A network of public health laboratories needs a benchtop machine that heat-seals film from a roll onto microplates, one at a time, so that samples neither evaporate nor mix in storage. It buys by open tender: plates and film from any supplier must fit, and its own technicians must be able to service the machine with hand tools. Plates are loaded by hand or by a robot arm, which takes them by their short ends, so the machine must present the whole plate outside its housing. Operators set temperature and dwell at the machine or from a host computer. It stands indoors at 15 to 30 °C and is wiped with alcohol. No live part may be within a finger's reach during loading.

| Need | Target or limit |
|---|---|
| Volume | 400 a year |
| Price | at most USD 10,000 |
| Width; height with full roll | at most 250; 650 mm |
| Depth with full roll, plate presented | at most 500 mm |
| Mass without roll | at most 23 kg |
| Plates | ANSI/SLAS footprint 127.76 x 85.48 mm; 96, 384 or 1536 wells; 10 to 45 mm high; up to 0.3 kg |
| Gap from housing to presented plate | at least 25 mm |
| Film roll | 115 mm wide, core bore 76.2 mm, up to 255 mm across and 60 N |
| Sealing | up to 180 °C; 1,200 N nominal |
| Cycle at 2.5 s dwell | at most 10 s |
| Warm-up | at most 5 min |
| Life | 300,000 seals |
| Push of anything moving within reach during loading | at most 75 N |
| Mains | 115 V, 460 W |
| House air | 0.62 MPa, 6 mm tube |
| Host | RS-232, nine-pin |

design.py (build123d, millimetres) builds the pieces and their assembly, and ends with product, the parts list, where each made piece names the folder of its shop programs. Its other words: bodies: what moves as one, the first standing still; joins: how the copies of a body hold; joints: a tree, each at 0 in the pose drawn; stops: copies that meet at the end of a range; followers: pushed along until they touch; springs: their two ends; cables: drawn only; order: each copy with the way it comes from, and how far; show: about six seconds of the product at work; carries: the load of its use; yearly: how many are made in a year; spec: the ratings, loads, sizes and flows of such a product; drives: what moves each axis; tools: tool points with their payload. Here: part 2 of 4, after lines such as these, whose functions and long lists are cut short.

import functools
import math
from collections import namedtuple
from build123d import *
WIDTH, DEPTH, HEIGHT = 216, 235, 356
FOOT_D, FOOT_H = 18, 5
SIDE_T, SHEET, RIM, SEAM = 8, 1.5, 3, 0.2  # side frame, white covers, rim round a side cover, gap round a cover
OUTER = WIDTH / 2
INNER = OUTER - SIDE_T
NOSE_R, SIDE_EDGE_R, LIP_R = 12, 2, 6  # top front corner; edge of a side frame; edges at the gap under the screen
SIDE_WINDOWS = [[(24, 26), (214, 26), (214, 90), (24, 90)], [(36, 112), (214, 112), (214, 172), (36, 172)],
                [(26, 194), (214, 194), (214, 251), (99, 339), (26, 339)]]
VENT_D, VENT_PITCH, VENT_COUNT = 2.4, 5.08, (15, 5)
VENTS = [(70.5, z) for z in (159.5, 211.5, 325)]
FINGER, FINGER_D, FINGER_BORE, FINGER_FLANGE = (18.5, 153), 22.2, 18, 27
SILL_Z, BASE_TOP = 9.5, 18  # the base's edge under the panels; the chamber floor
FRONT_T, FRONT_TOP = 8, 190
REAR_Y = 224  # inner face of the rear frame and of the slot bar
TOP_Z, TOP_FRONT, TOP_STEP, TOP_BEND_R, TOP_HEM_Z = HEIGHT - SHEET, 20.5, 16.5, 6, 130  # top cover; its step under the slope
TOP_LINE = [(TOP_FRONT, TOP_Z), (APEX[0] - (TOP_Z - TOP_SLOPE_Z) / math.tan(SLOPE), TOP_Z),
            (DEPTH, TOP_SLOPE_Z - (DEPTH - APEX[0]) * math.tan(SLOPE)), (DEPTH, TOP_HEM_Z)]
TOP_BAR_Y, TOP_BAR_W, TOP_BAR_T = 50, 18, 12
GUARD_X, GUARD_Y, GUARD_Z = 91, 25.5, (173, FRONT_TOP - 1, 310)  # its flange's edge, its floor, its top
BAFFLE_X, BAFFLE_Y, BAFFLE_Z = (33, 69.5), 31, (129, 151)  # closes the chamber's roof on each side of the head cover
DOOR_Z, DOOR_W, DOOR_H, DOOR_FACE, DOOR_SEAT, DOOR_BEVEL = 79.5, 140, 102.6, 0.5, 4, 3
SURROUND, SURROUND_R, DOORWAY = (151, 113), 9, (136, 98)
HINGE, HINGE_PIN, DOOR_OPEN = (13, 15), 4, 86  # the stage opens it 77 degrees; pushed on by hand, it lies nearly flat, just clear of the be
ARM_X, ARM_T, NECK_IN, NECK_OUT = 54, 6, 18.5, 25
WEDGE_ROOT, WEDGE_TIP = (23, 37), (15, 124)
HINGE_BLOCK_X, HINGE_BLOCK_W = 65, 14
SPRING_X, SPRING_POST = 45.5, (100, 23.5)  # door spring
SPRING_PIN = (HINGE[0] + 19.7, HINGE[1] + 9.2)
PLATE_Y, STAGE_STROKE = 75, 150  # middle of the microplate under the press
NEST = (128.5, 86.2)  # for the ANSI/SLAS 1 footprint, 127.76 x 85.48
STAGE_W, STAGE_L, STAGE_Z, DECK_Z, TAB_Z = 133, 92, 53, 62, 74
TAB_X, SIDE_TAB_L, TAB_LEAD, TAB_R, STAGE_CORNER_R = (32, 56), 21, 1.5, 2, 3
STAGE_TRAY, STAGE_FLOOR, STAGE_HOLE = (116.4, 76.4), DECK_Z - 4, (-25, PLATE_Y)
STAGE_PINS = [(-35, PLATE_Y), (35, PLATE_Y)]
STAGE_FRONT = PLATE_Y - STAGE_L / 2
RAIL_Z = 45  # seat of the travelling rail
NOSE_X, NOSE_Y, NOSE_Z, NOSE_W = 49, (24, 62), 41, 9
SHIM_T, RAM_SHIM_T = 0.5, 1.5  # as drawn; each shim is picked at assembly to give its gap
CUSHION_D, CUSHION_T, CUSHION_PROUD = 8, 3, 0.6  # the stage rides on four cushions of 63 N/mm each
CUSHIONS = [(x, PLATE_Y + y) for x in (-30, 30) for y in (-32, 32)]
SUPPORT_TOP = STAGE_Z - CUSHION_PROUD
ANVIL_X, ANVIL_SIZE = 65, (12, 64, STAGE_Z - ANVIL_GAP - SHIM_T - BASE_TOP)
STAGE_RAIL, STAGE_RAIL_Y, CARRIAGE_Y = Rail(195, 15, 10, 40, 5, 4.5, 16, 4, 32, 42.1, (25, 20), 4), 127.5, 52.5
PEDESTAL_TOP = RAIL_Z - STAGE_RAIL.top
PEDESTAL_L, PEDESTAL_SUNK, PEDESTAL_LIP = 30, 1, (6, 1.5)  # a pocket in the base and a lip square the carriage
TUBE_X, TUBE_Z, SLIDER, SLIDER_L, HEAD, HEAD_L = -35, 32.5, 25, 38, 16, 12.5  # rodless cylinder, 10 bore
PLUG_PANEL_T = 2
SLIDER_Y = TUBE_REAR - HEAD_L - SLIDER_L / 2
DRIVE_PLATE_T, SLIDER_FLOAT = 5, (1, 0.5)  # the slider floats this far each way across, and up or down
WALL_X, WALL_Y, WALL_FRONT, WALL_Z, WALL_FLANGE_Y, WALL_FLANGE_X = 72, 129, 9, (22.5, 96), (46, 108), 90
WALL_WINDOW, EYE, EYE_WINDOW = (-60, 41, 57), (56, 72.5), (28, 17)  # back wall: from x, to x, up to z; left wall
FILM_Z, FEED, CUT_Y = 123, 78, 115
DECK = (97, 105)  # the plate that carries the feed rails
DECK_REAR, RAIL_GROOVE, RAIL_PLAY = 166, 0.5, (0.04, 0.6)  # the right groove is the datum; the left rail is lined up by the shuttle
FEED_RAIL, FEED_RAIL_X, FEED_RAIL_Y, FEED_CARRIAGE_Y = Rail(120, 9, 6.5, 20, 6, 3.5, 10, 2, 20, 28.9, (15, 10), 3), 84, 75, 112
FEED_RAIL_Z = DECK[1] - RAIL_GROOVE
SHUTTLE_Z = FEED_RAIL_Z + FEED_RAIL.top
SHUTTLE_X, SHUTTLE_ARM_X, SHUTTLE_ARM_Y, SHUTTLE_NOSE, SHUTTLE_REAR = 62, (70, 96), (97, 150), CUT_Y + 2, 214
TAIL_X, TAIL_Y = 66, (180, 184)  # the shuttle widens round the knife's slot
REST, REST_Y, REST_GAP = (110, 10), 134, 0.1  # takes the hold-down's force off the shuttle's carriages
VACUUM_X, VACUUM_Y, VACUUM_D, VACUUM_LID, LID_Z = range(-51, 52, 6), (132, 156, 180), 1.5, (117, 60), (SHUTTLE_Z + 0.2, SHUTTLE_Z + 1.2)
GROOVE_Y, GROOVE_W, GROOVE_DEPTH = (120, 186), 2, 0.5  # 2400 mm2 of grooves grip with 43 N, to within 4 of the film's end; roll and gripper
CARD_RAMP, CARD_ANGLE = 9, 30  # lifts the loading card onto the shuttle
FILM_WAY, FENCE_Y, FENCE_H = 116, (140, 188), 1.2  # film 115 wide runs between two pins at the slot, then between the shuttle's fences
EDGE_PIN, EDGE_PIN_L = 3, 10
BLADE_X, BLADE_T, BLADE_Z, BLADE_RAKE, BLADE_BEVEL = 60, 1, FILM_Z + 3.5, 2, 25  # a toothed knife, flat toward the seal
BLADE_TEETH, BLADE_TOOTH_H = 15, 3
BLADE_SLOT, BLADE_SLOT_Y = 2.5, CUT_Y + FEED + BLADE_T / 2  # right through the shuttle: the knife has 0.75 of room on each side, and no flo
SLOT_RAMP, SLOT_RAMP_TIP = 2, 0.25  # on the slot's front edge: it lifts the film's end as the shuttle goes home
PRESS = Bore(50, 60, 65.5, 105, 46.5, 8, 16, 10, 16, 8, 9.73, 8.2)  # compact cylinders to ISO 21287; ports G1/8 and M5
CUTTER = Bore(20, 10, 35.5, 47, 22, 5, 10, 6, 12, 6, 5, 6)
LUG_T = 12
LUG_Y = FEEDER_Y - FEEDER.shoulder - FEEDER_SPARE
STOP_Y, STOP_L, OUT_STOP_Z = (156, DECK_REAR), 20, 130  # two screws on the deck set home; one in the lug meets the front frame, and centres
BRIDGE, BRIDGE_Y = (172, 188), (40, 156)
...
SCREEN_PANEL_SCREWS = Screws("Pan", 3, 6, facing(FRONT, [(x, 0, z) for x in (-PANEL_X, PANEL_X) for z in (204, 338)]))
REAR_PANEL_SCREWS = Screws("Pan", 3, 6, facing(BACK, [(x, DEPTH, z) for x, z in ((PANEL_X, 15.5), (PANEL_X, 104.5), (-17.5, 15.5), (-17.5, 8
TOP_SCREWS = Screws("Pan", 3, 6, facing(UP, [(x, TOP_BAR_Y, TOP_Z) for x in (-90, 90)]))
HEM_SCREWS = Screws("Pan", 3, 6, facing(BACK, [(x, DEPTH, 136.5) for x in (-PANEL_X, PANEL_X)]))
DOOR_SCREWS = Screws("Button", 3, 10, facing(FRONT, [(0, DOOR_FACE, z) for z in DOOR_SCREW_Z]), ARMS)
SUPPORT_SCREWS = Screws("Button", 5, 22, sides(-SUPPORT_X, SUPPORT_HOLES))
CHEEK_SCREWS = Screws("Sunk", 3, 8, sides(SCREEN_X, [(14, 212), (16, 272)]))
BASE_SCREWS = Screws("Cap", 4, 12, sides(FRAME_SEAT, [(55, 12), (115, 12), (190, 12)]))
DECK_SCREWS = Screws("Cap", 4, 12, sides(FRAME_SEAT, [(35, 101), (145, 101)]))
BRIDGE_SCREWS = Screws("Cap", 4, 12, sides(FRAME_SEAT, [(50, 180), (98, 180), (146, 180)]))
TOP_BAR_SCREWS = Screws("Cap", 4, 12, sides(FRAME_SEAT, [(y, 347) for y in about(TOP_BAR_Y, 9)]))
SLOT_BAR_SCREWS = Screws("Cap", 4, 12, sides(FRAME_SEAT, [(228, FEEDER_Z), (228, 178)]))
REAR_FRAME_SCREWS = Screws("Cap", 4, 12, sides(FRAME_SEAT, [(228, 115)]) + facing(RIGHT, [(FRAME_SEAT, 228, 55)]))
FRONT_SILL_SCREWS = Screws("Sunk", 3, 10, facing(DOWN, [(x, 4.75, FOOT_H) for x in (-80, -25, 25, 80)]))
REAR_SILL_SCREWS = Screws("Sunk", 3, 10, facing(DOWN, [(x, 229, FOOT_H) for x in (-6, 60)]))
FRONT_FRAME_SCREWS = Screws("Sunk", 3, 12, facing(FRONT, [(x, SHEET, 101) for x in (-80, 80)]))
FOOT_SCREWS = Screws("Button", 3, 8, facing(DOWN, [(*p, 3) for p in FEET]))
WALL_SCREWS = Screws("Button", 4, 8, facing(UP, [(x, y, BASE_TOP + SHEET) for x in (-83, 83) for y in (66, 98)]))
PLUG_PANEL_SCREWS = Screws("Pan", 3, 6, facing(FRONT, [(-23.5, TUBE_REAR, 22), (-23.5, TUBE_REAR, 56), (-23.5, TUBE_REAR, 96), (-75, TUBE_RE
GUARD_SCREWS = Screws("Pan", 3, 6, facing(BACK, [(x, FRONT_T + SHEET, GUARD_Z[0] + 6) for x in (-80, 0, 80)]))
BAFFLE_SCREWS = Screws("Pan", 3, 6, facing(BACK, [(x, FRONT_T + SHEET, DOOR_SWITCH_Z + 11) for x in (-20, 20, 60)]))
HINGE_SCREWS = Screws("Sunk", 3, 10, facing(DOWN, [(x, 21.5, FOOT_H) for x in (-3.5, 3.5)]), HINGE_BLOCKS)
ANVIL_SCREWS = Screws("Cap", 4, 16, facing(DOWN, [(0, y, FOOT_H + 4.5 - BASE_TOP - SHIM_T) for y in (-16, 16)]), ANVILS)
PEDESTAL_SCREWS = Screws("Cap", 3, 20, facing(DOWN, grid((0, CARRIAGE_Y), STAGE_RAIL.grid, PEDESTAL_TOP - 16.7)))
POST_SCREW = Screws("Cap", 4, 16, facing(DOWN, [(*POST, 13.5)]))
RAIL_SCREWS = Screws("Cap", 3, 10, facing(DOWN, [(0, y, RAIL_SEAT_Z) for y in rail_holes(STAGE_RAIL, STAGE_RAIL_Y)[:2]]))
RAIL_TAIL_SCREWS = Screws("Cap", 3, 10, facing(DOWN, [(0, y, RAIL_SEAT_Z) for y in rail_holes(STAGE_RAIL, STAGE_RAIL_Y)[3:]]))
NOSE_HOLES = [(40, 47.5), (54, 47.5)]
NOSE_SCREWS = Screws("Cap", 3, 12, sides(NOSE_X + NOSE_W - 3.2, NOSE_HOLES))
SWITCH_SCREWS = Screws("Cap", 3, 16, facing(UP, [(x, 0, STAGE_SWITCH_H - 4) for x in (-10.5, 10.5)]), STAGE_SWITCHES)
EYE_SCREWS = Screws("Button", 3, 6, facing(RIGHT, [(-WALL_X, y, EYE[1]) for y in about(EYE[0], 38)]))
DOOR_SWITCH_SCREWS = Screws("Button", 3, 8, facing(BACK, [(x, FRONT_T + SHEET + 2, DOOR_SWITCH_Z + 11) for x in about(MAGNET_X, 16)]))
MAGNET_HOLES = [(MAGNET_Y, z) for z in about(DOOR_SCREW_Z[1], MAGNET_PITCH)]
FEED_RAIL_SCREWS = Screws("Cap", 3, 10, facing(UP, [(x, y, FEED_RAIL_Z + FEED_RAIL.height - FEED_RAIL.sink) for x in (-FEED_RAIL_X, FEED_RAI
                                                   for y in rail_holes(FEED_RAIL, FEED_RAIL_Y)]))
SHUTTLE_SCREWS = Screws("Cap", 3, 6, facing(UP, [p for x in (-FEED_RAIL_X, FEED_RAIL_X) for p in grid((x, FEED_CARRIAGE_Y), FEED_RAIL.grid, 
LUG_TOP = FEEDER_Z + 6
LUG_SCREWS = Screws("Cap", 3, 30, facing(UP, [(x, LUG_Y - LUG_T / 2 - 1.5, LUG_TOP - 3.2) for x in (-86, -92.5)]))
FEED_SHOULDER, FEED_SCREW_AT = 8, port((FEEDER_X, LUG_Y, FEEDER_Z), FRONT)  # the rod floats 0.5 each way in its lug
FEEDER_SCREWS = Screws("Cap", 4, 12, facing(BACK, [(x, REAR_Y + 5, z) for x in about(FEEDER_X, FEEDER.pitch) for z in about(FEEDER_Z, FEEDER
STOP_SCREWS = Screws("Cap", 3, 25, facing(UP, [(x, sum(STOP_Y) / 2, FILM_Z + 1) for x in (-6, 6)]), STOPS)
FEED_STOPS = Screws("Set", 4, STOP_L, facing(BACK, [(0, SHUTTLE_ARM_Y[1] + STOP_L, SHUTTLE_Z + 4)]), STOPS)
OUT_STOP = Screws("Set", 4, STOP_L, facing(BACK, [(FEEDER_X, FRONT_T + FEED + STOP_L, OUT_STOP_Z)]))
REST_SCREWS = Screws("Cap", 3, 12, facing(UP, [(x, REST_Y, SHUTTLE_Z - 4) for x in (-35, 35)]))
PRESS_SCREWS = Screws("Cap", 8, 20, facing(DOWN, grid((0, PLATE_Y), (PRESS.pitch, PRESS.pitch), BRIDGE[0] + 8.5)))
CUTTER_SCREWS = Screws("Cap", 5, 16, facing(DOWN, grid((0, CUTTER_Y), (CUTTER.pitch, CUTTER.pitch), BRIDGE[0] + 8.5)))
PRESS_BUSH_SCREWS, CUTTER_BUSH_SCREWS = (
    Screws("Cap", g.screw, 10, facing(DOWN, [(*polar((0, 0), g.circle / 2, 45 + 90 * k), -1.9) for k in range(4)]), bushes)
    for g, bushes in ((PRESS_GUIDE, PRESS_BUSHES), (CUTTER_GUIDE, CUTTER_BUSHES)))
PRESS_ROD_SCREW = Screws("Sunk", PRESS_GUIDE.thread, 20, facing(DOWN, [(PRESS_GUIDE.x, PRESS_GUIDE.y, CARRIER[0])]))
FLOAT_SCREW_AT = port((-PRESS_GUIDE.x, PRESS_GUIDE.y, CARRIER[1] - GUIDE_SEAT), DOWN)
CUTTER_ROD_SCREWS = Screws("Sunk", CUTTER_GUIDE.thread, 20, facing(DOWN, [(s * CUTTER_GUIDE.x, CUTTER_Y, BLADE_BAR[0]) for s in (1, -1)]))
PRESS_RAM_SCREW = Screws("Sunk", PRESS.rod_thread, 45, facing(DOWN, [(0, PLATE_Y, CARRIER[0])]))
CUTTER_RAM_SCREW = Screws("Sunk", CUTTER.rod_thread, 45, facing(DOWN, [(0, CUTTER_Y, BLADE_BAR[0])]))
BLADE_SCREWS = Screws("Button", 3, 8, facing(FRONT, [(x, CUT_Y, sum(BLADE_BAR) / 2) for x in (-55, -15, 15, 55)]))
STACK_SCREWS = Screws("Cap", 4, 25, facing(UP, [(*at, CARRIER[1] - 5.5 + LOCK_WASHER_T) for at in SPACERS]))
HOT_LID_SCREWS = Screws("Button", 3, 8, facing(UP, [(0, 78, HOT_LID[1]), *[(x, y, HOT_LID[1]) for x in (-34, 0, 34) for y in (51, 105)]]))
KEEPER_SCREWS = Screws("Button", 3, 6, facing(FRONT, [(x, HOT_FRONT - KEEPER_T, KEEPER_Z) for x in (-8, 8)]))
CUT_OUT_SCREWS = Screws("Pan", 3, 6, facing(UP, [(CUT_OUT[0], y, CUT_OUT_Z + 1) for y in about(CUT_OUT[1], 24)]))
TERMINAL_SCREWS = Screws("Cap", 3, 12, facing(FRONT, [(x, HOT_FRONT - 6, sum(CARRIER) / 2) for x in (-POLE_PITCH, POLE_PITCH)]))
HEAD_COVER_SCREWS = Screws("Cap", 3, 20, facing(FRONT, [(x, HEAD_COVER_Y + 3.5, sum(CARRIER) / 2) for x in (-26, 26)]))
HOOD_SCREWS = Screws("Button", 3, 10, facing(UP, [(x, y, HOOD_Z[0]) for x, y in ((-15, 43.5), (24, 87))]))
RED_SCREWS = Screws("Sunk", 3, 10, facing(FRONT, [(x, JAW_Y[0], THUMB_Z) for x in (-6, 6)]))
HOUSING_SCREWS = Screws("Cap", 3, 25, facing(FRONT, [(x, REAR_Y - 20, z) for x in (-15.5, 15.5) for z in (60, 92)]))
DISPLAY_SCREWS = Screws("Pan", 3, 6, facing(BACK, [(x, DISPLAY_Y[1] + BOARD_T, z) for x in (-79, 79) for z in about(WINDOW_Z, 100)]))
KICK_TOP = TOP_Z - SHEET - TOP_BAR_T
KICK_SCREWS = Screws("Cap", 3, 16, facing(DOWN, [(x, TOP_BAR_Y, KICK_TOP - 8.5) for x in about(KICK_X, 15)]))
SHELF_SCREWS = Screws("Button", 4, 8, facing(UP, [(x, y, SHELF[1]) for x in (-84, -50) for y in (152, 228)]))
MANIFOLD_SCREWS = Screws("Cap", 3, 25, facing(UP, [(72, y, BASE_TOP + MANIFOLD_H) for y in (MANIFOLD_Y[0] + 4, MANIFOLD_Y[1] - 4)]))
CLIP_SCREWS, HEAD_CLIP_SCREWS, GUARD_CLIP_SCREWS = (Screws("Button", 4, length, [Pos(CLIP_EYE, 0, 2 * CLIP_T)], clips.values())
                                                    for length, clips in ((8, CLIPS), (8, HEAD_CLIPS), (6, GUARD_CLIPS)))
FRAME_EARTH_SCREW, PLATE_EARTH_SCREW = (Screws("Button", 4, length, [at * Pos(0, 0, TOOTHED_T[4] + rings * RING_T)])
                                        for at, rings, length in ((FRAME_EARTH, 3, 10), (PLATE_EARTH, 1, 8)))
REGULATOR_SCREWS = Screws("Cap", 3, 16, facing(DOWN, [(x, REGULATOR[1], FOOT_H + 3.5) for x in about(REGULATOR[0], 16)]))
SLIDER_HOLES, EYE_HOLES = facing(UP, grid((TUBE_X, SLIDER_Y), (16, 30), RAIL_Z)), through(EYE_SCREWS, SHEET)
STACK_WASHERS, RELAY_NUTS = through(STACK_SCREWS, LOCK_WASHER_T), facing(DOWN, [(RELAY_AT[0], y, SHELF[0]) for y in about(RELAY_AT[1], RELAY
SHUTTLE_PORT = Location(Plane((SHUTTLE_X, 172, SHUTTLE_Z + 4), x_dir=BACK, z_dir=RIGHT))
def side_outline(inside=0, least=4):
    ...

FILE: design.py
def side_frame(s):
    with BuildPart() as frame:
        prism("X", side_outline(), (s * INNER, s * OUTER))
        fillet(edges_at(frame, Axis.X, s * OUTER), SIDE_EDGE_R)
        prism("X", side_outline(RIM, 5.2), (s * (OUTER - SHEET), s * OUTER), CUT)
        for window in SIDE_WINDOWS:
            prism("X", outline(window, 8), (s * INNER, s * OUTER), CUT)
        clear_for(BASE_SCREWS, DECK_SCREWS, BRIDGE_SCREWS, TOP_BAR_SCREWS, SLOT_BAR_SCREWS, REAR_FRAME_SCREWS, recess=True)
        tap_for(SIDE_COVER_SCREWS, SUPPORT_SCREWS, CLIP_SCREWS)
        drill(PIVOT_PINS, DOWEL_D - PIN_FIT, DOWEL_L)
        lead_in(PIVOT_PINS, DOWEL_D - PIN_FIT)
        for _, d, side, y, z, slotted in DOWELS:
            if side == s:
                seat = slot(*[(end, z) for end in about(y, DOWEL_SLOT)], d + SLIP_FIT) if slotted else discs(d + SLIP_FIT, (y, z))
                prism("X", seat, (s * INNER, s * OUTER), CUT)
        if s > 0:  # the screen latch
            prism("X", discs(24, FINGER), (INNER, OUTER), CUT)
            prism("X", discs(3, *BOLT_GUIDES), (INNER, OUTER), CUT)
    return frame.part


def make_right_frame():
    return side_frame(1)


def make_left_frame():
    return side_frame(-1)


def side_cover(s):
    with BuildPart() as cover:
        with BuildSketch(Plane.YZ.offset(s * (OUTER - SHEET))):
            add(side_outline(RIM + SEAM, 5))
            with Locations(*VENTS), GridLocations(VENT_PITCH, VENT_PITCH, *VENT_COUNT):
                Circle(VENT_D / 2, mode=CUT)
            if s > 0:
                add(discs(FINGER_D, FINGER), mode=CUT)
        extrude(amount=s * SHEET)
        clear_for(SIDE_COVER_SCREWS)
    return cover.part


def make_right_cover():
    return side_cover(1)


def make_left_cover():
    return side_cover(-1)


def make_top_cover():
    front, ridge, knee, hem = TOP_LINE
    inner = inset([hem, knee, ridge, front], SHEET)
    corners = [hem, (*knee, TOP_BEND_R + SHEET), (*ridge, TOP_BEND_R + SHEET), front, (front[0], front[1] - SHEET),
               (*inner[2], TOP_BEND_R), (*inner[1], TOP_BEND_R), (hem[0] - SHEET, hem[1])]
    with BuildPart() as cover:
        prism("X", outline(corners), (SEAM - INNER, INNER - SEAM))
        clear_for(TOP_SCREWS, HEM_SCREWS)
    return cover.part


def dowel_holes(plate):
    """Press fits in its ends; the dowels' chamfers lead them into the side frames."""
    for dowel in DOWELS:
        if dowel.plate == plate:
            drill([dowel_at(dowel, INNER)], dowel.d - PIN_FIT, DOWEL_L - DOWEL_PROUD + 1.5)
            lead_in([dowel_at(dowel, INNER)], dowel.d - PIN_FIT)


def make_base():
    with BuildPart() as base:
        prism("Z", span((-INNER, INNER), (0, DEPTH)), (FOOT_H, BASE_TOP))
        for rebate in ((0, FRONT_T), (REAR_Y, DEPTH)):
            prism("Z", span((-INNER, INNER), rebate), (SILL_Z, BASE_TOP), CUT)
        for s in (1, -1):  # room for the hinge blocks and the goosenecks
            prism("Z", span((s * 46, s * (HINGE_BLOCK_X + HINGE_BLOCK_W / 2 + 0.1)), (0, 42), 5.5), (SILL_Z, BASE_TOP), CUT)
        clear_for(FRONT_SILL_SCREWS, REAR_SILL_SCREWS, HINGE_SCREWS)
        prism("Z", pedestal_outline(0.03), (BASE_TOP - PEDESTAL_SUNK, BASE_TOP), CUT)
        clear_for(PEDESTAL_SCREWS, POST_SCREW, REGULATOR_SCREWS, ANVIL_SCREWS, recess=True)
        tap_for(BASE_SCREWS, FOOT_SCREWS, WALL_SCREWS, SWITCH_SCREWS, MANIFOLD_SCREWS)
        tap(facing(UP, [(SPRING_X, SPRING_POST[0], BASE_TOP)]), 3, 7)
        dowel_holes("Base")
    return base.part


def make_top_bar():
    with BuildPart() as bar:
        prism("Z", span((-INNER, INNER), about(TOP_BAR_Y, TOP_BAR_W)), (KICK_TOP, TOP_Z - SHEET))
        chamfer(edges_at(bar, Axis.Z, KICK_TOP), 1)
        tap_for(TOP_BAR_SCREWS, TOP_SCREWS, KICK_SCREWS)
    return bar.part


def surround(grow=0):
    return patch((0, DOOR_Z), SURROUND, SURROUND_R, grow)


def make_front_frame():
    with BuildPart() as frame:
        prism("Y", span((-INNER, INNER), (SILL_Z, FRONT_TOP)), (0, FRONT_T))
        fillet(edges_at(frame, Axis.Y, 0).sort_by(Axis.Z)[-1], LIP_R)
        prism("Y", span((-INNER, INNER), (SILL_Z, FRONT_TOP - LIP_R)), (0, SHEET), CUT)
        prism("Y", surround(), (0, SHEET))
        loft([Plane.XZ * surround(-0.7), Plane.XZ.offset(-DOOR_SEAT) * surround(-0.7 - DOOR_SEAT)], ruled=True, mode=CUT)
        prism("Y", patch((0, DOOR_Z), DOORWAY, 3.2), (0, FRONT_T), CUT)
        clear_for(FRONT_FRAME_SCREWS)
        tap_for(FRONT_PANEL_SCREWS, FRONT_SILL_SCREWS)
        drill(GUARD_SCREWS.places + BAFFLE_SCREWS.places + DOOR_SWITCH_SCREWS.places, GUARD_SCREWS.d, 2 * FRONT_T)
    return frame.part


def make_guard():
    """Keeps hands from the press and its mains wires while the screen is tilted out."""
    (edge, floor, top), t = GUARD_Z, SHEET
    with BuildPart() as guard:
        prism("X", outline([(FRONT_T, edge), (FRONT_T + t, edge), (FRONT_T + t, floor - t, t), (GUARD_Y + t, floor - t, 2 * t), (GUARD_Y + t, top),
                            (GUARD_Y, top), (GUARD_Y, floor, t), (FRONT_T, floor, 2 * t)]), (-GUARD_X, GUARD_X))
        clear_for(GUARD_SCREWS)
        drill([post * Pos(0, 0, t) for post in CLIP_POSTS], CLIP_POST_D, t)
    return guard.part


def make_baffle():
    """With the head cover, it keeps a finger in the doorway from all wiring."""
    (near, far), (under, top), t = BAFFLE_X, BAFFLE_Z, SHEET
    with BuildPart() as baffle:
        prism("Y", span((-far, far), (under + 4 * t, top)), (FRONT_T, FRONT_T + t))
        for s in (1, -1):
            prism("X", outline([(FRONT_T, top), (FRONT_T, under, 2 * t), (BAFFLE_Y, under), (BAFFLE_Y, under + t), (FRONT_T + t, under + t, t),
                                (FRONT_T + t, top)]), (s * near, s * far))
        clear_for(BAFFLE_SCREWS, DOOR_SWITCH_SCREWS)
    return baffle.part


def make_front_panel():
    with BuildPart() as panel:
        prism("Y", span((SEAM - INNER, INNER - SEAM), (SILL_Z + SEAM, FRONT_TOP - LIP_R - SEAM)), (0, SHEET))
        prism("Y", surround(SEAM), (0, SHEET), CUT)
        clear_for(FRONT_PANEL_SCREWS)
    return panel.part

def make_rear_frame():
    with BuildPart() as frame:
        prism("Y", span((-INNER, INNER), (SILL_Z, FILM_Z)), (REAR_Y, DEPTH))
        prism("Y", outline(symmetric([(*c, r) for c, r in zip(SCOOP, (0, 8, 6, 5.5))])), (DEPTH - SCOOP_DEPTH, DEPTH), CUT)
        in_scoop = lambda e: SCOOP[-1][1] - 1 < e.center().Z < FILM_Z - 0.1 and abs(e.center().X) < INNER - 1
        for y, r in ((DEPTH - SCOOP_DEPTH, SCOOP_BLEND), (DEPTH, SCOOP_EDGE_R)):
            fillet(edges_at(frame, Axis.Y, y).filter_by(in_scoop), r)
        prism("Y", outline(symmetric(FILM_SLOT)), (REAR_Y, DEPTH), CUT)
        prism("Y", outline([(-INNER, SILL_Z), (RECESS[0], SILL_Z), (*RECESS, 5.5), (-INNER, RECESS[1])]), (REAR_Y, DEPTH), CUT)
        with BuildSketch(Plane.XZ.offset(-DEPTH)):  # bed of the white panel
            offset(outline(REAR_PANEL), SEAM, kind=Kind.INTERSECTION)
        extrude(amount=SHEET, mode=CUT)
        prism("Y", outline([(-12, 21), (86, 21), (86, 98), (34, 98), (24, 72), (24, 50), (-12, 50)], 5.5), (REAR_Y, DEPTH), CUT)  # service hatch
        prism("Y", discs(BUTTON_D + 0.2, (0, BUTTON_Z)), (BUTTON_SEAT, DEPTH), CUT)
        prism("Y", discs(BUTTON_STEM, (0, BUTTON_Z)), (REAR_Y, DEPTH), CUT)
        tap_for(REAR_PANEL_SCREWS, REAR_FRAME_SCREWS, REAR_SILL_SCREWS, PLUG_PANEL_SCREWS, HOUSING_SCREWS)
    return frame.part


def make_rear_panel():
    with BuildPart() as panel:
        prism("Y", outline(REAR_PANEL), (DEPTH - SHEET, DEPTH))
        clear_for(REAR_PANEL_SCREWS)
    return panel.part


def make_slot_bar():
    """The film wraps its round edge and runs in under it."""
    lip_y, lip_z = SLOT_BAR_LIP
    with BuildPart() as bar:
        prism("X", outline([(lip_y, FILM_Z), (DEPTH, FILM_Z, 4), (DEPTH, TOP_HEM_Z - SEAM), (DEPTH - SHEET, TOP_HEM_Z - SEAM),
                            (DEPTH - SHEET, SHELF[0]), (REAR_Y, SHELF[0]), (REAR_Y, lip_z), (lip_y, lip_z)]), (-INNER, INNER))
        clear_for(FEEDER_SCREWS, recess=True)
        tap_for(SLOT_BAR_SCREWS, HEM_SCREWS, SHELF_SCREWS)
        pins = facing(DOWN, [(*at, FILM_Z) for at in EDGE_PINS])
        drill(pins, EDGE_PIN - PIN_FIT, lip_z - FILM_Z)
        lead_in(pins, EDGE_PIN - PIN_FIT, 0.3)
    return bar.part


def make_connection_panel():
    corners = [(0.5 - INNER, BASE_TOP), (-HOUSING_X - 0.3, BASE_TOP), (-HOUSING_X - 0.3, 108.5), (-66, 108.5), (-66, 120), (0.5 - INNER, 120)]
    with BuildPart() as panel:
        with BuildSketch(Plane.XZ.offset(-REAR_Y)):
            add(outline(corners, 1))
            add(discs(PANEL_THREAD + 0.3, GAUGE, AIR_SWITCH, AIR_INLET, (TUBE_X, TUBE_Z)), mode=CUT)
            add(discs(13, BLANK), mode=CUT)
            add(discs(CLEARANCE[5], EARTH_POST), mode=CUT)
            add(patch(MAINS_INLET, MAINS_CUT, 1, 0.1), mode=CUT)
            add(patch(SERIAL, SERIAL_CUT, 2), mode=CUT)
            add(discs(JACK_HOLE, *[(x, SERIAL[1]) for x in about(SERIAL[0], SERIAL_PITCH)]), mode=CUT)
        extrude(amount=PLUG_PANEL_T)
        clear_for(PLUG_PANEL_SCREWS)
    return panel.part


def make_chamber_wall():
    x, y, t = WALL_X, WALL_Y, SHEET
    with BuildPart() as wall:
        prism("Z", outline(symmetric([(x, y, t), (x, WALL_FRONT), (x + t, WALL_FRONT), (x + t, y + t, 2 * t)])[::-1]), WALL_Z)
        for s in (1, -1):
            foot = [(x, WALL_Z[0], 0), (x, BASE_TOP, 2 * t), (WALL_FLANGE_X, BASE_TOP, 0), (WALL_FLANGE_X, BASE_TOP + t, 0), (x + t, BASE_TOP + t, t), (x + t, WALL_Z[0], 0)]
            prism("Y", outline([(s * u, v, r) for u, v, r in foot]), WALL_FLANGE_Y)
        prism("Y", span(WALL_WINDOW[:2], (BASE_TOP, WALL_WINDOW[2]), 1), (y, y + t), CUT)
        prism("X", patch(EYE, EYE_WINDOW, 1), (-x - t, -x), CUT)
        clear_for(WALL_SCREWS, EYE_SCREWS)
    return wall.part


# ================================================================ door
def make_door():
    with BuildPart() as door:
        prism("Y", patch((0, DOOR_Z), (DOOR_W, DOOR_H), 4), (DOOR_FACE, DOOR_SEAT))
        chamfer(edges_at(door, Axis.Y, DOOR_FACE), DOOR_BEVEL)
        clear_for(DOOR_SCREWS)
    return door.part


def make_door_arm():
    """A wedge for the stage's nose to run on, and a gooseneck that swings over the sill. The right one takes the spring, the left one the magnet."""
    y, z = HINGE
    with BuildPart() as arm:
        with BuildSketch(Plane.YZ) as profile:
            add(discs(2 * NECK_OUT, HINGE))
            add(span((DOOR_SEAT, y + NECK_OUT), (z - 3, z + NECK_OUT)), mode=Mode.INTERSECT)
            add(outline([(DOOR_SEAT, z + 10), (WEDGE_ROOT[0], z + 10), WEDGE_ROOT, (*WEDGE_TIP, 2), (DOOR_SEAT, WEDGE_TIP[1] + 2)]))
            add(discs(2 * NECK_IN, HINGE), mode=CUT)
            add(span((y, y + NECK_IN + 1), (z - 3, z + 3)))
            add(discs(9, HINGE))
            for corner in ((y + NECK_IN, z + 3), WEDGE_ROOT, (y + 3.4, z + 3), (y + 3.4, z - 3)):
                fillet(profile.vertices().sort_by_distance((*corner, 0))[0], 2.2)
            add(discs(HINGE_PIN + 1.5, HINGE), mode=CUT)
            add(discs(3, SPRING_PIN, *MAGNET_HOLES), mode=CUT)
        extrude(amount=ARM_T / 2, both=True)
        lead_in(sides(ARM_T / 2, [HINGE]), HINGE_PIN + 1.5, 0.3)
        tap_for(DOOR_SCREWS, own=True)
    return arm.part


def make_hinge_block():
    with BuildPart() as block:
        prism("X", span((FRONT_T + 0.1, 26), (SILL_Z, 21)), about(0, HINGE_BLOCK_W))
        prism("X", discs(HINGE_PIN - PIN_FIT, HINGE), about(0, HINGE_BLOCK_W), CUT)
        lead_in(sides(HINGE_BLOCK_W / 2, [HINGE]), HINGE_PIN - PIN_FIT)
        tap_for(HINGE_SCREWS, own=True)
    return block.part


# ================================================================ stage
def make_stage():
    (w, l), y = NEST, PLATE_Y
    with BuildPart() as stage:
        prism("Z", outline(symmetric([(TAB_X[1], y - STAGE_L / 2), (TAB_X[1], y - l / 2, 2.6), (STAGE_W / 2, y - l / 2, STAGE_CORNER_R), (STAGE_W / 2, y + l / 2),
                                      (TAB_X[1], y + l / 2, 2.6), (TAB_X[1], y + STAGE_L / 2)])), (STAGE_Z, DECK_Z))
        tab = lambda a, b: outline([(a, DECK_Z), (b, DECK_Z), (b, TAB_Z, TAB_R), (a, TAB_Z, TAB_R)])
        for s in (1, -1):
            for end in (1, -1):
                prism("Y", tab(s * TAB_X[0], s * TAB_X[1]), (y + end * l / 2, y + end * STAGE_L / 2))
            prism("X", tab(y + l / 2 - SIDE_TAB_L, y + l / 2), (s * w / 2, s * STAGE_W / 2))
        loft([Plane.XY.offset(TAB_Z - TAB_LEAD + out) * patch((0, y), NEST, 0, out) for out in (0, TAB_LEAD)], ruled=True, mode=CUT)
        prism("Z", patch((0, y), STAGE_TRAY, 5.5), (STAGE_FLOOR, DECK_Z), CUT)
        prism("Z", discs(3.2, STAGE_HOLE), (STAGE_Z, DECK_Z), CUT)
        prism("Z", discs(4.2, *STAGE_PINS), (STAGE_Z, DECK_Z), CUT)
        lead_in(facing(DOWN, [(*at, STAGE_Z) for at in STAGE_PINS]), 4.2, 1)
    return stage.part


def make_stage_support():
    rear, under = PLATE_Y + NEST[1] / 2, RAIL_Z - 1
    with BuildPart() as support:
        prism("Z", outline(symmetric([(NOSE_X, STAGE_FRONT), (NOSE_X, NOSE_Y[1] + 3.5, 3.2), (TAB_X[1], NOSE_Y[1] + 3.5), (TAB_X[1], rear)])), (under, SUPPORT_TOP))
        prism("Z", span(about(0, STAGE_RAIL.width + 0.1), (STAGE_FRONT, rear)), (under, RAIL_Z), CUT)
        prism("Z", discs(4 - PIN_FIT, *STAGE_PINS), (under, SUPPORT_TOP), CUT)
        lead_in(facing(UP, [(*at, SUPPORT_TOP) for at in STAGE_PINS]), 4 - PIN_FIT)
        prism("Z", discs(CUSHION_D + 1, *CUSHIONS), (STAGE_Z - CUSHION_T, SUPPORT_TOP), CUT)
        tap_for(RAIL_SCREWS, NOSE_SCREWS)
    return support.part


def make_stage_cushion():
    with BuildPart() as cushion:
        Cylinder(CUSHION_D / 2, CUSHION_T, align=UNDER)
    return cushion.part


def nose(s):
    with BuildPart() as block:
        prism("X", outline([(NOSE_Y[0], NOSE_Z, 6), (NOSE_Y[1], NOSE_Z), (NOSE_Y[1], STAGE_Z - 1), (NOSE_Y[0], STAGE_Z - 1, 2)]), about(0, NOSE_W))
        prism("X", discs(CLEARANCE[3], *NOSE_HOLES), about(0, NOSE_W), CUT)
        drill(facing((s, 0, 0), [(s * NOSE_W / 2, *at) for at in NOSE_HOLES]), COUNTERBORE[3], 3.2)
    return block.part


def make_right_nose():
    return nose(1)


def make_left_nose():
    return nose(-1)


def make_drive_plate():
    """Ties the slider of the rodless cylinder to the rail's tail, along the stroke only: four shoulder screws stand in its cross slots."""
    front, rear = about(SLIDER_Y, SLIDER_L)
    x = STAGE_RAIL.width / 2
    with BuildPart() as plate:
        prism("Z", outline([(-58, front, 2), (-x, front, 4), (-x, front - 10, 2), (x, front - 10, 2), (x, rear + 3, 2), (-40, rear + 3, 2), (-58, rear - 6, 2)]),
              (RAIL_Z, RAIL_Z + DRIVE_PLATE_T))
        prism("Z", span((-60, -2 * x), (front - 1, rear + 4)), (RAIL_Z, RAIL_Z + SLIDER_FLOAT[1]), CUT)
        for u, v, _ in (place.position for place in SLIDER_HOLES):
            prism("Z", slot((u - SLIDER_FLOAT[0], v), (u + SLIDER_FLOAT[0], v), 4.15), (RAIL_Z, RAIL_Z + DRIVE_PLATE_T), CUT)
        tap_for(RAIL_TAIL_SCREWS)
    return plate.part


def pedestal_outline(grow=0):
    return patch((PEDESTAL_LIP[0] / 2, CARRIAGE_Y), (STAGE_RAIL.carriage_w + PEDESTAL_LIP[0], PEDESTAL_L), 5.5, grow)


def make_pedestal():
    with BuildPart() as pedestal:
        prism("Z", pedestal_outline(), (BASE_TOP - PEDESTAL_SUNK, PEDESTAL_TOP + PEDESTAL_LIP[1]))
        prism("Z", patch((0, CARRIAGE_Y), (STAGE_RAIL.carriage_w, PEDESTAL_L)), (PEDESTAL_TOP, PEDESTAL_TOP + PEDESTAL_LIP[1]), CUT)
        clear_for(PEDESTAL_SCREWS)
    return pedestal.part


def make_anvil():
    with BuildPart() as anvil:
        prism("Z", patch((0, 0), ANVIL_SIZE, 2), (0, ANVIL_SIZE[2]))
        chamfer(edges_at(anvil, Axis.Z, ANVIL_SIZE[2]), 1)
        tap_for(ANVIL_SCREWS, own=True)
    return anvil.part


def make_anvil_shim():
    with BuildPart() as shim:
        prism("Z", patch((0, 0), ANVIL_SIZE, 2), (-SHIM_T, 0))
        clear_for(ANVIL_SCREWS, own=True)
    return shim.part


def spacer(d, screw, length):
    with BuildPart() as tube:
        Cylinder(d / 2, length, align=ON)
        chamfer(tube.edges().filter_by(GeomType.CIRCLE), 0.5)
        Cylinder(CLEARANCE[screw] / 2, length, align=ON, mode=CUT)
    return tube.part


def make_cylinder_post():
    return spacer(11, POST_SCREW.d, TUBE_Z - HEAD / 2 - BASE_TOP)


# ================================================================ film feed
def make_deck():
    with BuildPart() as deck:
        prism("Z", outline(symmetric([(WALL_X, WALL_Y, 5.5), (WALL_X, FRONT_T), (INNER, FRONT_T), (INNER, DECK_REAR)])), DECK)
        prism("Z", slot(BOLT_SPRING, (INNER, BOLT_SPRING[1]), 5.5), (BOLT_SPRING_Z[0], DECK[1]), CUT)
        front, rear = about(FEED_RAIL_Y, FEED_RAIL.length)
        for x, play in zip((FEED_RAIL_X, -FEED_RAIL_X), RAIL_PLAY):
            prism("Z", slot((x, front), (x, rear), FEED_RAIL.width + play), (FEED_RAIL_Z, DECK[1]), CUT)
        dowel_holes("Deck")
        tap_for(DECK_SCREWS, FEED_RAIL_SCREWS, STOP_SCREWS, REST_SCREWS, FRONT_FRAME_SCREWS)
    return deck.part


def vacuum_lid(grow=0):
    return patch((0, VACUUM_Y[1]), VACUUM_LID, 5.5, grow)


def make_shuttle():
    (near, far), (front, rear), way = SHUTTLE_ARM_X, SHUTTLE_ARM_Y, FILM_WAY / 2
    corners = symmetric([(near, SHUTTLE_NOSE, 5.5), (near, front, 2), (far, front, 2), (far, rear, 2), (SHUTTLE_X, rear, 5.5),
                         (SHUTTLE_X, TAIL_Y[0], 5.5), (TAIL_X, TAIL_Y[1], 4), (TAIL_X, SHUTTLE_REAR, 4)])
    fence = [(way, FENCE_Y[0]), (SHUTTLE_X, FENCE_Y[0]), (SHUTTLE_X, FENCE_Y[1]), (SHUTTLE_X - 1.5, FENCE_Y[1]), (way, FENCE_Y[1] - 10)]
    with BuildPart() as shuttle:
        prism("Z", outline([(x, LUG_Y - LUG_T if x < 0 and y == front else y, r) for x, y, r in corners]), (SHUTTLE_Z, FILM_Z))
        for s in (1, -1):
            prism("Z", outline([(s * x, y) for x, y in fence]), (FILM_Z, FILM_Z + FENCE_H))
        prism("Z", slot((-BLADE_X, BLADE_SLOT_Y), (BLADE_X, BLADE_SLOT_Y), BLADE_SLOT), (SHUTTLE_Z, FILM_Z), CUT)
        middle, deep = BLADE_SLOT_Y - BLADE_SLOT / 2 + SLOT_RAMP_TIP, SLOT_RAMP + SLOT_RAMP_TIP
        loft([Plane.XY.offset(FILM_Z - deep + r) * slot((-BLADE_X, middle), (BLADE_X, middle), 2 * r) for r in (SLOT_RAMP_TIP / 2, deep)], ruled=True, mode=CUT)
        prism("Z", vacuum_lid(0.1), (SHUTTLE_Z, LID_Z[1]), CUT)
        channels = [((VACUUM_X[0], y), (VACUUM_X[-1], y)) for y in VACUUM_Y] + [((VACUUM_X[-1], VACUUM_Y[0]), (VACUUM_X[-1], VACUUM_Y[-1]))]
        for a, b in channels:
            prism("Z", slot(a, b, 6.4), (SHUTTLE_Z, FILM_Z - 2), CUT)
        prism("Z", discs(VACUUM_D, *[(x, y) for x in VACUUM_X for y in VACUUM_Y]), (SHUTTLE_Z, FILM_Z), CUT)
        for x in VACUUM_X:
            prism("Z", slot((x, GROOVE_Y[0]), (x, GROOVE_Y[1]), GROOVE_W), (FILM_Z - GROOVE_DEPTH, FILM_Z), CUT)
        ramp = [(SHUTTLE_REAR - CARD_RAMP, FILM_Z), (SHUTTLE_REAR, FILM_Z - CARD_RAMP * math.tan(math.radians(CARD_ANGLE))), (SHUTTLE_REAR, FILM_Z)]
        prism("X", outline(ramp), (-TAIL_X, TAIL_X), CUT)
        tap([SHUTTLE_PORT], 5, 4.4)
        drill([SHUTTLE_PORT], 3.2, SHUTTLE_X - VACUUM_X[-1])
        clear_for(SHUTTLE_SCREWS, recess=True)
        tap_for(LUG_SCREWS)
    return shuttle.part


def make_shuttle_lid():
    with BuildPart() as lid:
        prism("Z", vacuum_lid(), LID_Z)
    return lid.part


def make_shuttle_rest():
    top = SHUTTLE_Z - REST_GAP
    with BuildPart() as rest:
        prism("Z", patch((0, REST_Y), REST, 2), (DECK[1], top))
        chamfer(edges_at(rest, Axis.Z, top), 1)
        clear_for(REST_SCREWS, recess=True)
    return rest.part


def floating_hole(place, d, length):
    """Room for a shoulder screw to float 0.5 each way, with 0.05 of end play."""
    with Locations(place):
        Cylinder(d / 2 + ROD_FLOAT, length, align=ON, mode=CUT)
    with Locations(place * Pos(0, 0, length - 0.05)):
        Cylinder(SHOULDERS[d][2] / 2 + ROD_FLOAT, length, align=ON, mode=CUT)


def make_feed_lug():
    with BuildPart() as lug:
        prism("Y", span((-SHUTTLE_ARM_X[1] - 0.5, -SHUTTLE_ARM_X[0] - 1), (FILM_Z, LUG_TOP)), (LUG_Y - LUG_T, LUG_Y))
        clear_for(LUG_SCREWS, recess=True)
        floating_hole(FEED_SCREW_AT, 5, FEED_SHOULDER)
        tap_for(OUT_STOP)
    return lug.part


def make_feed_stop():
    with BuildPart() as stop:
        prism("Y", span((-10, 10), (DECK[1], FILM_Z + 1)), STOP_Y)
        clear_for(STOP_SCREWS, own=True)
        tap_for(FEED_STOPS, own=True)
    return stop.part


# ================================================================ cutter
def blade_edge():
    """Roots and tips (x, z) in turn; the rake lets the tips pierce one after another."""
    steps = 2 * BLADE_TEETH
    return [(BLADE_X * (2 * k / steps - 1), BLADE_Z + BLADE_RAKE * k / steps + (0 if k % 2 else BLADE_TOOTH_H)) for k in range(steps + 1)]


def make_blade(bevelled=True):
    edge = blade_edge()
    flank = math.atan2(BLADE_TOOTH_H, BLADE_X / BLADE_TEETH)
    rise = BLADE_T / math.tan(math.radians(BLADE_BEVEL)) / math.cos(flank)
    with BuildPart() as blade:
        prism("Y", outline([*edge, (BLADE_X, BLADE_BAR[1], 2), (-BLADE_X, BLADE_BAR[1], 2)]), (CUT_Y, CUT_Y + BLADE_T))
        if bevelled:
            under = outline([*edge, (BLADE_X, BLADE_Z - 2 * rise), (-BLADE_X, BLADE_Z - 2 * rise)])
            extrude(Plane.XZ.offset(-CUT_Y) * under, amount=math.hypot(BLADE_T, rise), dir=Vector(0, BLADE_T, rise).normalized(), mode=CUT)
        clear_for(BLADE_SCREWS)
    return blade.part


def guide_seats(guide, top):
    prism("Z", discs(guide.d + 0.05, (-guide.x, guide.y), (guide.x, guide.y)), (top - GUIDE_SEAT, top), CUT)


HOLD_POINTS = [(x, HOLD_Y) for x in (HOLD_X, -HOLD_X)]


def make_blade_bar():
    with BuildPart() as bar:
        prism("Z", span((-SHUTTLE_X, SHUTTLE_X), (CUT_Y + BLADE_T, BLADE_BAR_REAR)), BLADE_BAR)
        guide_seats(CUTTER_GUIDE, BLADE_BAR[1])
        prism("Z", discs(4.1, *HOLD_POINTS), BLADE_BAR, CUT)
        prism("Z", discs(HOLD_SPRING_D + 0.5, *HOLD_POINTS), (BLADE_BAR[0], HOLD_SEAT_Z), CUT)
        clear_for(CUTTER_ROD_SCREWS, CUTTER_RAM_SCREW)
        tap_for(BLADE_SCREWS)
    return bar.part


def make_hold_down():
    """Clamps the film on the shuttle's tail, behind the knife; in front of the knife the shuttle's vacuum holds the seal."""
    (heel, rear), (under, top) = HOLD_HEEL, HOLD_Z
    with BuildPart() as bar:
        prism("X", outline([(HOLD_FRONT, under + PAD_T), (heel, under + PAD_T), (heel, under), (rear - HOLD_LEAD, under), (rear, under + HOLD_LEAD),
                            (rear, top), (HOLD_FRONT, top)]), about(0, HOLD_W))
        prism("Z", discs(3, *HOLD_POINTS), HOLD_Z, CUT)
    return bar.part


def make_hold_down_pad():
    with BuildPart() as pad:
        prism("Z", span(about(0, HOLD_W), (HOLD_FRONT, HOLD_HEEL[0]), 1), (HOLD_Z[0], HOLD_Z[0] + PAD_T))
    return pad.part


def guide_rod(guide):
    with BuildPart() as rod:
        Cylinder(guide.d / 2, guide.length, align=ON)
        chamfer(rod.edges().filter_by(GeomType.CIRCLE), 0.5)
        tap(facing(DOWN, [(0, 0, 0)]), guide.thread, 12)
    return rod.part


def make_cutter_rod():
    return guide_rod(CUTTER_GUIDE)


def make_cutter_ram():
    return spacer(14, CUTTER.rod_thread, BRIDGE[1] - CUTTER.shoulder - RAM_SHIM_T - BLADE_BAR[1])


# ================================================================ press
def make_bridge():
    with BuildPart() as bridge:
        prism("Z", span((-INNER, INNER), BRIDGE_Y), BRIDGE)
        for guide, ram in ((PRESS_GUIDE, 25), (CUTTER_GUIDE, 16)):
            prism("Z", discs(ram, (0, guide.y)), BRIDGE, CUT)
            seats = facing(DOWN, [(x, guide.y, BRIDGE[0]) for x in (-guide.x, guide.x)])
            drill(seats, guide.sleeve, BRIDGE[1] - BRIDGE[0])
            lead_in(seats, guide.sleeve)
        prism("Z", discs(8.5, *HOLD_POINTS, *SPACERS), BRIDGE, CUT)  # for the key to reach the screws below
        clear_for(PRESS_SCREWS, CUTTER_SCREWS, recess=True)
        tap_for(BRIDGE_SCREWS, PRESS_BUSH_SCREWS, CUTTER_BUSH_SCREWS, SHELF_SCREWS, CLIP_SCREWS, FRAME_EARTH_SCREW)
        dowel_holes("Bridge")
    return bridge.part


def make_press_rod():
    return guide_rod(PRESS_GUIDE)


def make_press_ram():
    return spacer(22, PRESS.rod_thread, BRIDGE[1] - PRESS.shoulder - RAM_SHIM_T - CARRIER[1])

def make_carrier():
    """Spacers, screws and air bring it 0.14 W/K from the hot plate, and it loses 0.29 W/K: 92 C at the highest setting."""
    x, y = PRESS_GUIDE.x, PRESS_GUIDE.y
    with BuildPart() as carrier:
        prism("Z", span((-CARRIER_X, CARRIER_X), (HOT_FRONT, CARRIER_REAR), 6), CARRIER)
        prism("Z", patch(CUT_OUT, CUT_OUT_WINDOW, 5.5), CARRIER, CUT)
        prism("Z", slot(SUCTION_PORT, polar(SUCTION_PORT, 7, SUCTION_TURN), 9), CARRIER, CUT)
        guide_seats(PRESS_GUIDE, CARRIER[1])
        prism("Z", slot((-x - ROD_FLOAT, y), (ROD_FLOAT - x, y), PRESS_GUIDE.d + 0.05), (CARRIER[1] - GUIDE_SEAT, CARRIER[1]), CUT)
        floating_hole(FLOAT_SCREW_AT, 6, ROD_SHOULDER)
        clear_for(PRESS_ROD_SCREW, PRESS_RAM_SCREW, STACK_SCREWS)
        prism("Z", discs(SPACER_D + 0.5, *SPACERS), (CARRIER[0], HOT_Z[1] + SPACER_L), CUT)
        with Locations(*STACK_WASHERS):
            Cylinder(COUNTERBORE[STACK_SCREWS.d] / 2, CARRIER[1] - CARRIER[0], align=ON, mode=CUT)
        tap_for(TERMINAL_SCREWS, HEAD_COVER_SCREWS, HOOD_SCREWS)
    return carrier.part


def hot_outline(rear):
    return span(about(0, HOT_FACE[0]), (HOT_FRONT, rear), 2)


def suction_ladder(width):
    """Two rows and two rungs, over all suction holes."""
    (inner, *_, outer), (front, rear) = SUCTION_X, SUCTION_Y
    with BuildSketch(mode=Mode.PRIVATE) as ladder:
        add([slot((-outer, y), (outer, y), width) for y in SUCTION_Y])
        add([slot((x, front), (x, rear), width) for x in (-inner, inner)])
    return ladder.sketch


def make_hot_lid():
    """Of the hot plate's metal, so that it grows with it."""
    with BuildPart() as lid:
        prism("Z", hot_outline(HOT_LID_REAR), HOT_LID)
        prism("Z", patch(CUT_OUT, CUT_OUT_WINDOW, 5.5), HOT_LID, CUT)
        prism("Z", discs(SPACER_D + 0.3, *SPACERS), HOT_LID, CUT)
        prism("Z", discs(5, SUCTION_PORT), HOT_LID, CUT)
        clear_for(HOT_LID_SCREWS)
    return lid.part


def make_hot_gasket():
    limits = HOT_Z[1] - GASKET_BED, HOT_Z[1] - GASKET_BED + GASKET_T
    with BuildPart() as gasket:
        prism("Z", suction_ladder(GASKET_W - 0.4), limits)
        prism("Z", discs(3, SUCTION_PORT), limits, CUT)
    return gasket.part


def make_head_cover():
    """Encloses the heater leads and the terminal block, and carries the clips that relieve the head's cables."""
    (under, ceiling, top), wall, (low, high) = HEAD_COVER_Z, HEAD_COVER_WALL, CARRIER
    keeper, inner, waist = HOT_FRONT - KEEPER_T - 0.5, KEEPER_X - wall, 2 * POLE_PITCH + 1
    with BuildPart() as cover:
        prism("X", outline([(HEAD_COVER_Y, under), (keeper, under), (keeper, low), (HOT_FRONT, low), (HOT_FRONT, high - 0.5), (LOOP_Y, high - 0.5), (LOOP_Y, top),
                            (HEAD_COVER_Y, top)]), (-KEEPER_X, KEEPER_X))
        room = symmetric([(inner, under + wall, 2.8), (inner, low - 2, 2.8), (waist, low - 2, 2), (waist, high + 2, 2), (inner, high + 2, 2.8), (inner, ceiling, 2.8)])
        prism("Y", outline(room), (HEAD_COVER_Y + wall, HOT_FRONT), CUT)
        clear_for(HEAD_COVER_SCREWS, recess=True)
        tap_for(HEAD_CLIP_SCREWS)
    return cover.part


def make_cut_out_cover():
    """A lid over the cut-out's tabs, a duct for its leads and a tower that shuts the head cover's back. Its screws earth it."""
    (front, tower, foot), (low, top), wall, floor = HOOD_Y, HOOD_Z, HOOD_WALL, CARRIER[1]
    (left, right), (near, far), inner = about(CUT_OUT[0], CUT_OUT_WINDOW[0]), about(CUT_OUT[1], CUT_OUT_WINDOW[1]), HOOD_X - wall
    with BuildPart() as cover:
        prism("Z", outline([(-HOOD_X, front), (HOOD_X, front), (HOOD_X, near - wall, 3.2), (right + wall, near - wall, 5), (right + wall, far + wall, 5),
                            (HOOD_FLANK_X, far + wall, 5), (HOOD_FLANK_X, foot + HOOD_FLANK_X, 6), (0, foot, 6), (-HOOD_X, foot, 3)]), (floor, low))
        prism("Z", span((-HOOD_X, HOOD_X), (front, tower)), (low, top))
        prism("Z", span((-inner, inner), (front - 5, tower - wall), 3.2), (floor, top - wall), CUT)
        prism("Z", outline([(HOOD_DUCT_X, front), (inner, front), (inner, near, 3.2 + wall), (right, near, 3.5), (right, far, 3.5), (left, far, 3.5),
                            (left, CUT_OUT[1], 3.5), (HOOD_DUCT_X, foot + 5, 3.5)]), (floor, low - wall), CUT)
        for x in (MAINS_LOOP_X[0], PROBE_LOOP_X[0]):
            prism("Z", slot((x, front - 1), (x, LOOP_PLANE), SHEATH_D + 1), (low, top), CUT)
        clear_for(HOOD_SCREWS)
    return cover.part


HEATERS = facing(FRONT, [(x, HOT_FRONT, HEATER_Z) for x in (HEATER_X, -HEATER_X)])
PROBES = facing(FRONT, [(x, HOT_FRONT, PROBE_Z) for x in (-PROBE_X, PROBE_X)])


def make_hot_plate():
    face, top = HOT_Z
    with BuildPart() as plate:
        prism("Z", hot_outline(HOT_REAR), HOT_Z)
        prism("Z", span(about(0, HOT_FACE[0]), (HOT_FRONT, HOT_FRONT + HOT_STEP[0])), (face, face + HOT_STEP[1]), CUT)
        prism("X", outline([(HOT_REAR - HOT_LEAD, face), (HOT_REAR, face), (HOT_REAR, face + HOT_LEAD)]), about(0, HOT_FACE[0]), CUT)  # leads the film in
        for width, depth in ((GASKET_W, GASKET_BED), (3.2, 2)):  # the gasket's bed and the vacuum grooves
            prism("Z", suction_ladder(width), (top - depth, top), CUT)
        for d, floor in ((SUCTION_D, face), (2, face + 3)):
            prism("Z", discs(d, *SUCTION_HOLES), (floor, top), CUT)
        prism("Z", slot(*[(CUT_OUT[0], y) for y in about(CUT_OUT[1], CUT_OUT_SEAT[0])], CUT_OUT_SEAT[1]), (CUT_OUT_Z, top), CUT)
        drill(HEATERS, HEATER_D, HEATER_L + 0.5)
        drill(PROBES, PROBE_D + 0.1, PROBE_L + 0.5)
        tap_for(STACK_SCREWS, HOT_LID_SCREWS, KEEPER_SCREWS, CUT_OUT_SCREWS, PLATE_EARTH_SCREW)
    return plate.part


def make_heater_keeper():
    limits = HOT_FRONT - KEEPER_T, HOT_FRONT
    with BuildPart() as keeper:
        prism("Y", span((-KEEPER_X, KEEPER_X), (HOT_Z[0] + HOT_STEP[1], HOT_Z[1]), 1), limits)
        prism("Y", discs(5.5, (-HEATER_X, HEATER_Z), (HEATER_X, HEATER_Z)), limits, CUT)
        prism("Y", discs(2.2, (-PROBE_X, PROBE_Z), (PROBE_X, PROBE_Z)), limits, CUT)
        clear_for(KEEPER_SCREWS, PLATE_EARTH_SCREW)
    return keeper.part


# ================================================================ gripper
def make_jaw():
    """Pushed down, it brings the wide end of its keyhole in line with the collar of the release button."""
    with BuildPart() as jaw:
        prism("Y", outline(symmetric([(TONGUE_X, TONGUE_Z, 2), (TONGUE_X, JAW_UNDER, 3.2), (JAW_X, JAW_UNDER, 2), (JAW_X, JAW_TOP)])), JAW_Y)
        prism("Y", slot((0, BUTTON_Z), (0, BUTTON_Z + GRIP_TRAVEL), BUTTON_STEM + 0.4), JAW_Y, CUT)
        prism("Y", discs(COLLAR_D + 0.8, (0, BUTTON_Z + GRIP_TRAVEL)), JAW_Y, CUT)
        prism("Z", discs(EDGE_PIN + 0.5, *EDGE_PINS), (JAW_UNDER, JAW_TOP), CUT)
        clear_for(RED_SCREWS)
    return jaw.part


def make_jaw_strip():
    with BuildPart() as strip:
        prism("Z", span(about(0, FILM_WAY - 1), (JAW_Y[0] + 0.4, JAW_Y[1] - 0.5)), (JAW_TOP, FILM_Z))
    return strip.part


def make_red_button():
    face = DEPTH - 1
    with BuildPart() as button:
        prism("Y", outline(symmetric([(*c, r) for c, r in zip(RED_BUTTON, (0, 0, 5.5, 5))])), (JAW_Y[1], face))
        prism("Y", slot(*[(x, THUMB_Z) for x in about(0, THUMB[0])], THUMB[1]), (face - THUMB_DEPTH, face), CUT)
        fillet(edges_at(button, Axis.Y, face - THUMB_DEPTH), THUMB_BLEND)
        fillet(edges_at(button, Axis.Y, face).filter_by(lambda e: e.center().Z < RED_BUTTON[1][1]), RED_EDGE_R)
        tap_for(RED_SCREWS)
    return button.part


def make_gripper_housing():
    with BuildPart() as housing:
        prism("Y", span((-HOUSING_X, HOUSING_X), HOUSING_Z, 2), (HOUSING_Y, REAR_Y))
        prism("Y", span(about(0, 2 * TONGUE_X + 0.2), (TONGUE_Z - GRIP_TRAVEL, HOUSING_Z[1] + 5), 2.1), (JAW_Y[0] - 0.1, REAR_Y), CUT)
        for x in (-GRIP_SPRING_X, GRIP_SPRING_X):
            prism("Y", span(about(x, 5.4), (GRIP_SPRING_Z, TONGUE_Z), 1.5), (JAW_Y[0] - 0.1, REAR_Y), CUT)
        prism("Y", discs(COLLAR_FLANGE + 1, (0, BUTTON_Z)), (HOUSING_FLOOR, REAR_Y), CUT)
        clear_for(HOUSING_SCREWS, recess=True)
    return housing.part


def make_release_button():
    """z = 0 is the end of its stem."""
    neck, face, r = BUTTON_SEAT - BUTTON_TRAVEL[0] - JAW_Y[0], DEPTH + 1 - JAW_Y[0], BUTTON_D / 2
    with BuildPart() as button:
        spin([(0, 0), (BUTTON_STEM / 2 - 0.03, 0), (BUTTON_STEM / 2 - 0.03, neck), (r, neck), (r, face, 2), (0, face)])
        tap(facing(DOWN, [(0, 0, 0)]), 3, 7.5)
    return button.part


def make_latch_collar():
    step = COLLAR_L - BUTTON_TRAVEL[1]
    with BuildPart() as collar:
        spin([(0, 0), (COLLAR_FLANGE / 2, 0), (COLLAR_FLANGE / 2, step), (COLLAR_D / 2, step), (COLLAR_D / 2, COLLAR_L - 0.3), (COLLAR_D / 2 - 0.3, COLLAR_L), (0, COLLAR_L)])
        Cylinder(CLEARANCE[3] / 2, COLLAR_L, align=ON, mode=CUT)
    return collar.part


# ================================================================ screen
def bezel(grow=0):
    return patch((0, WINDOW_Z), BEZEL, BEZEL_R, grow)


PANEL_Z = SCREEN_BOTTOM + LIP_R, PIVOT[1]


def make_screen_frame():
    land, flare = 0.5, (BEZEL[0] - WINDOW[0]) / 2
    with BuildPart() as frame:
        with BuildSketch(Plane.YZ):
            add(outline([(0, SCREEN_BOTTOM, LIP_R), (SCREEN_T, SCREEN_BOTTOM), (SCREEN_T, PIVOT[1]), (0, PIVOT[1])]))
            add(discs(SCREEN_T, PIVOT))
        extrude(amount=SCREEN_X, both=True)
        prism("Y", span((-INNER, INNER), PANEL_Z), (0, SHEET), CUT)
        prism("Y", bezel(), (0, SHEET))
        loft([Plane.XZ * bezel(-land), Plane.XZ.offset(land - flare) * bezel(-flare)], ruled=True, mode=CUT)
        prism("Y", bezel(-flare), (0, SCREEN_T), CUT)
        prism("Y", patch((0, WINDOW_Z), DISPLAY, 5, 0.5), (DISPLAY_Y[0] - DISPLAY_GAP, SCREEN_T), CUT)
        prism("Y", patch((0, WINDOW_Z), DISPLAY_BOARD, 4, 2), (DISPLAY_Y[1], SCREEN_T), CUT)
        for s in (1, -1):
            prism("Y", span((s * (SCREEN_X - CHEEK_T), s * (INNER + 10)), (SCREEN_BOTTOM - 10, CHEEK_TOP + 6), 5.5), (CHEEK_FRONT, SCREEN_T), CUT)
        drill(sides(SCREEN_X, [PIVOT]), PIVOT_PIN + 2, 10)
        lead_in(sides(SCREEN_X, [PIVOT]), PIVOT_PIN + 2)
        tap_for(SCREEN_PANEL_SCREWS, CHEEK_SCREWS, DISPLAY_SCREWS)
    return frame.part


def make_display_gasket():
    limits = DISPLAY_Y[0] - DISPLAY_GAP, DISPLAY_Y[0] - DISPLAY_GAP + FOAM_T
    with BuildPart() as gasket:
        prism("Y", patch((0, WINDOW_Z), FOAM_WINDOW, 2, 5), limits)
        prism("Y", patch((0, WINDOW_Z), FOAM_WINDOW, 2), limits, CUT)
    return gasket.part


def make_plunger_block():
    limits = SCREEN_T + 4, TOP_BAR_Y + TOP_BAR_W / 2
    with BuildPart() as block:
        prism("Y", span(about(KICK_X, 24), (2 * KICK_Z - KICK_TOP, KICK_TOP)), limits)
        prism("Y", discs(PLUNGER_D, (KICK_X, KICK_Z)), (limits[0], SCREEN_T + PLUNGER_L + 2), CUT)
        prism("Y", discs(CLEARANCE[PLUNGER_D], (KICK_X, KICK_Z)), (SCREEN_T + PLUNGER_L + 2, limits[1]), CUT)
        clear_for(KICK_SCREWS, recess=True)
    return block.part


def make_screen_panel():
    with BuildPart() as panel:
        prism("Y", span((-SCREEN_X, SCREEN_X), (PANEL_Z[0] + SEAM, PANEL_Z[1] - SEAM)), (0, SHEET))
        prism("Y", bezel(SEAM), (0, SHEET), CUT)
        clear_for(SCREEN_PANEL_SCREWS)
    return panel.part


def cheek(s):
    """A sector that closes the side of the tilted screen."""
    front = CHEEK_FRONT + SEAM
    with BuildPart() as plate:
        with BuildSketch(Plane.YZ.offset(s * (SCREEN_X - CHEEK_T))):
            add(outline([(front, CHEEK_TOP), (SCREEN_T, CHEEK_TOP), polar(PIVOT, CHEEK_R + 40, TILT - 84), (front, PIVOT[1] - CHEEK_R - 40)]))
            add(discs(2 * CHEEK_R, PIVOT), mode=Mode.INTERSECT)
            if s > 0:  # a notch for each position, and a track between them whose ends are the stops
                add(latch_track(), mode=CUT)
        extrude(amount=s * CHEEK_T)
        clear_for(CHEEK_SCREWS)
    return plate.part
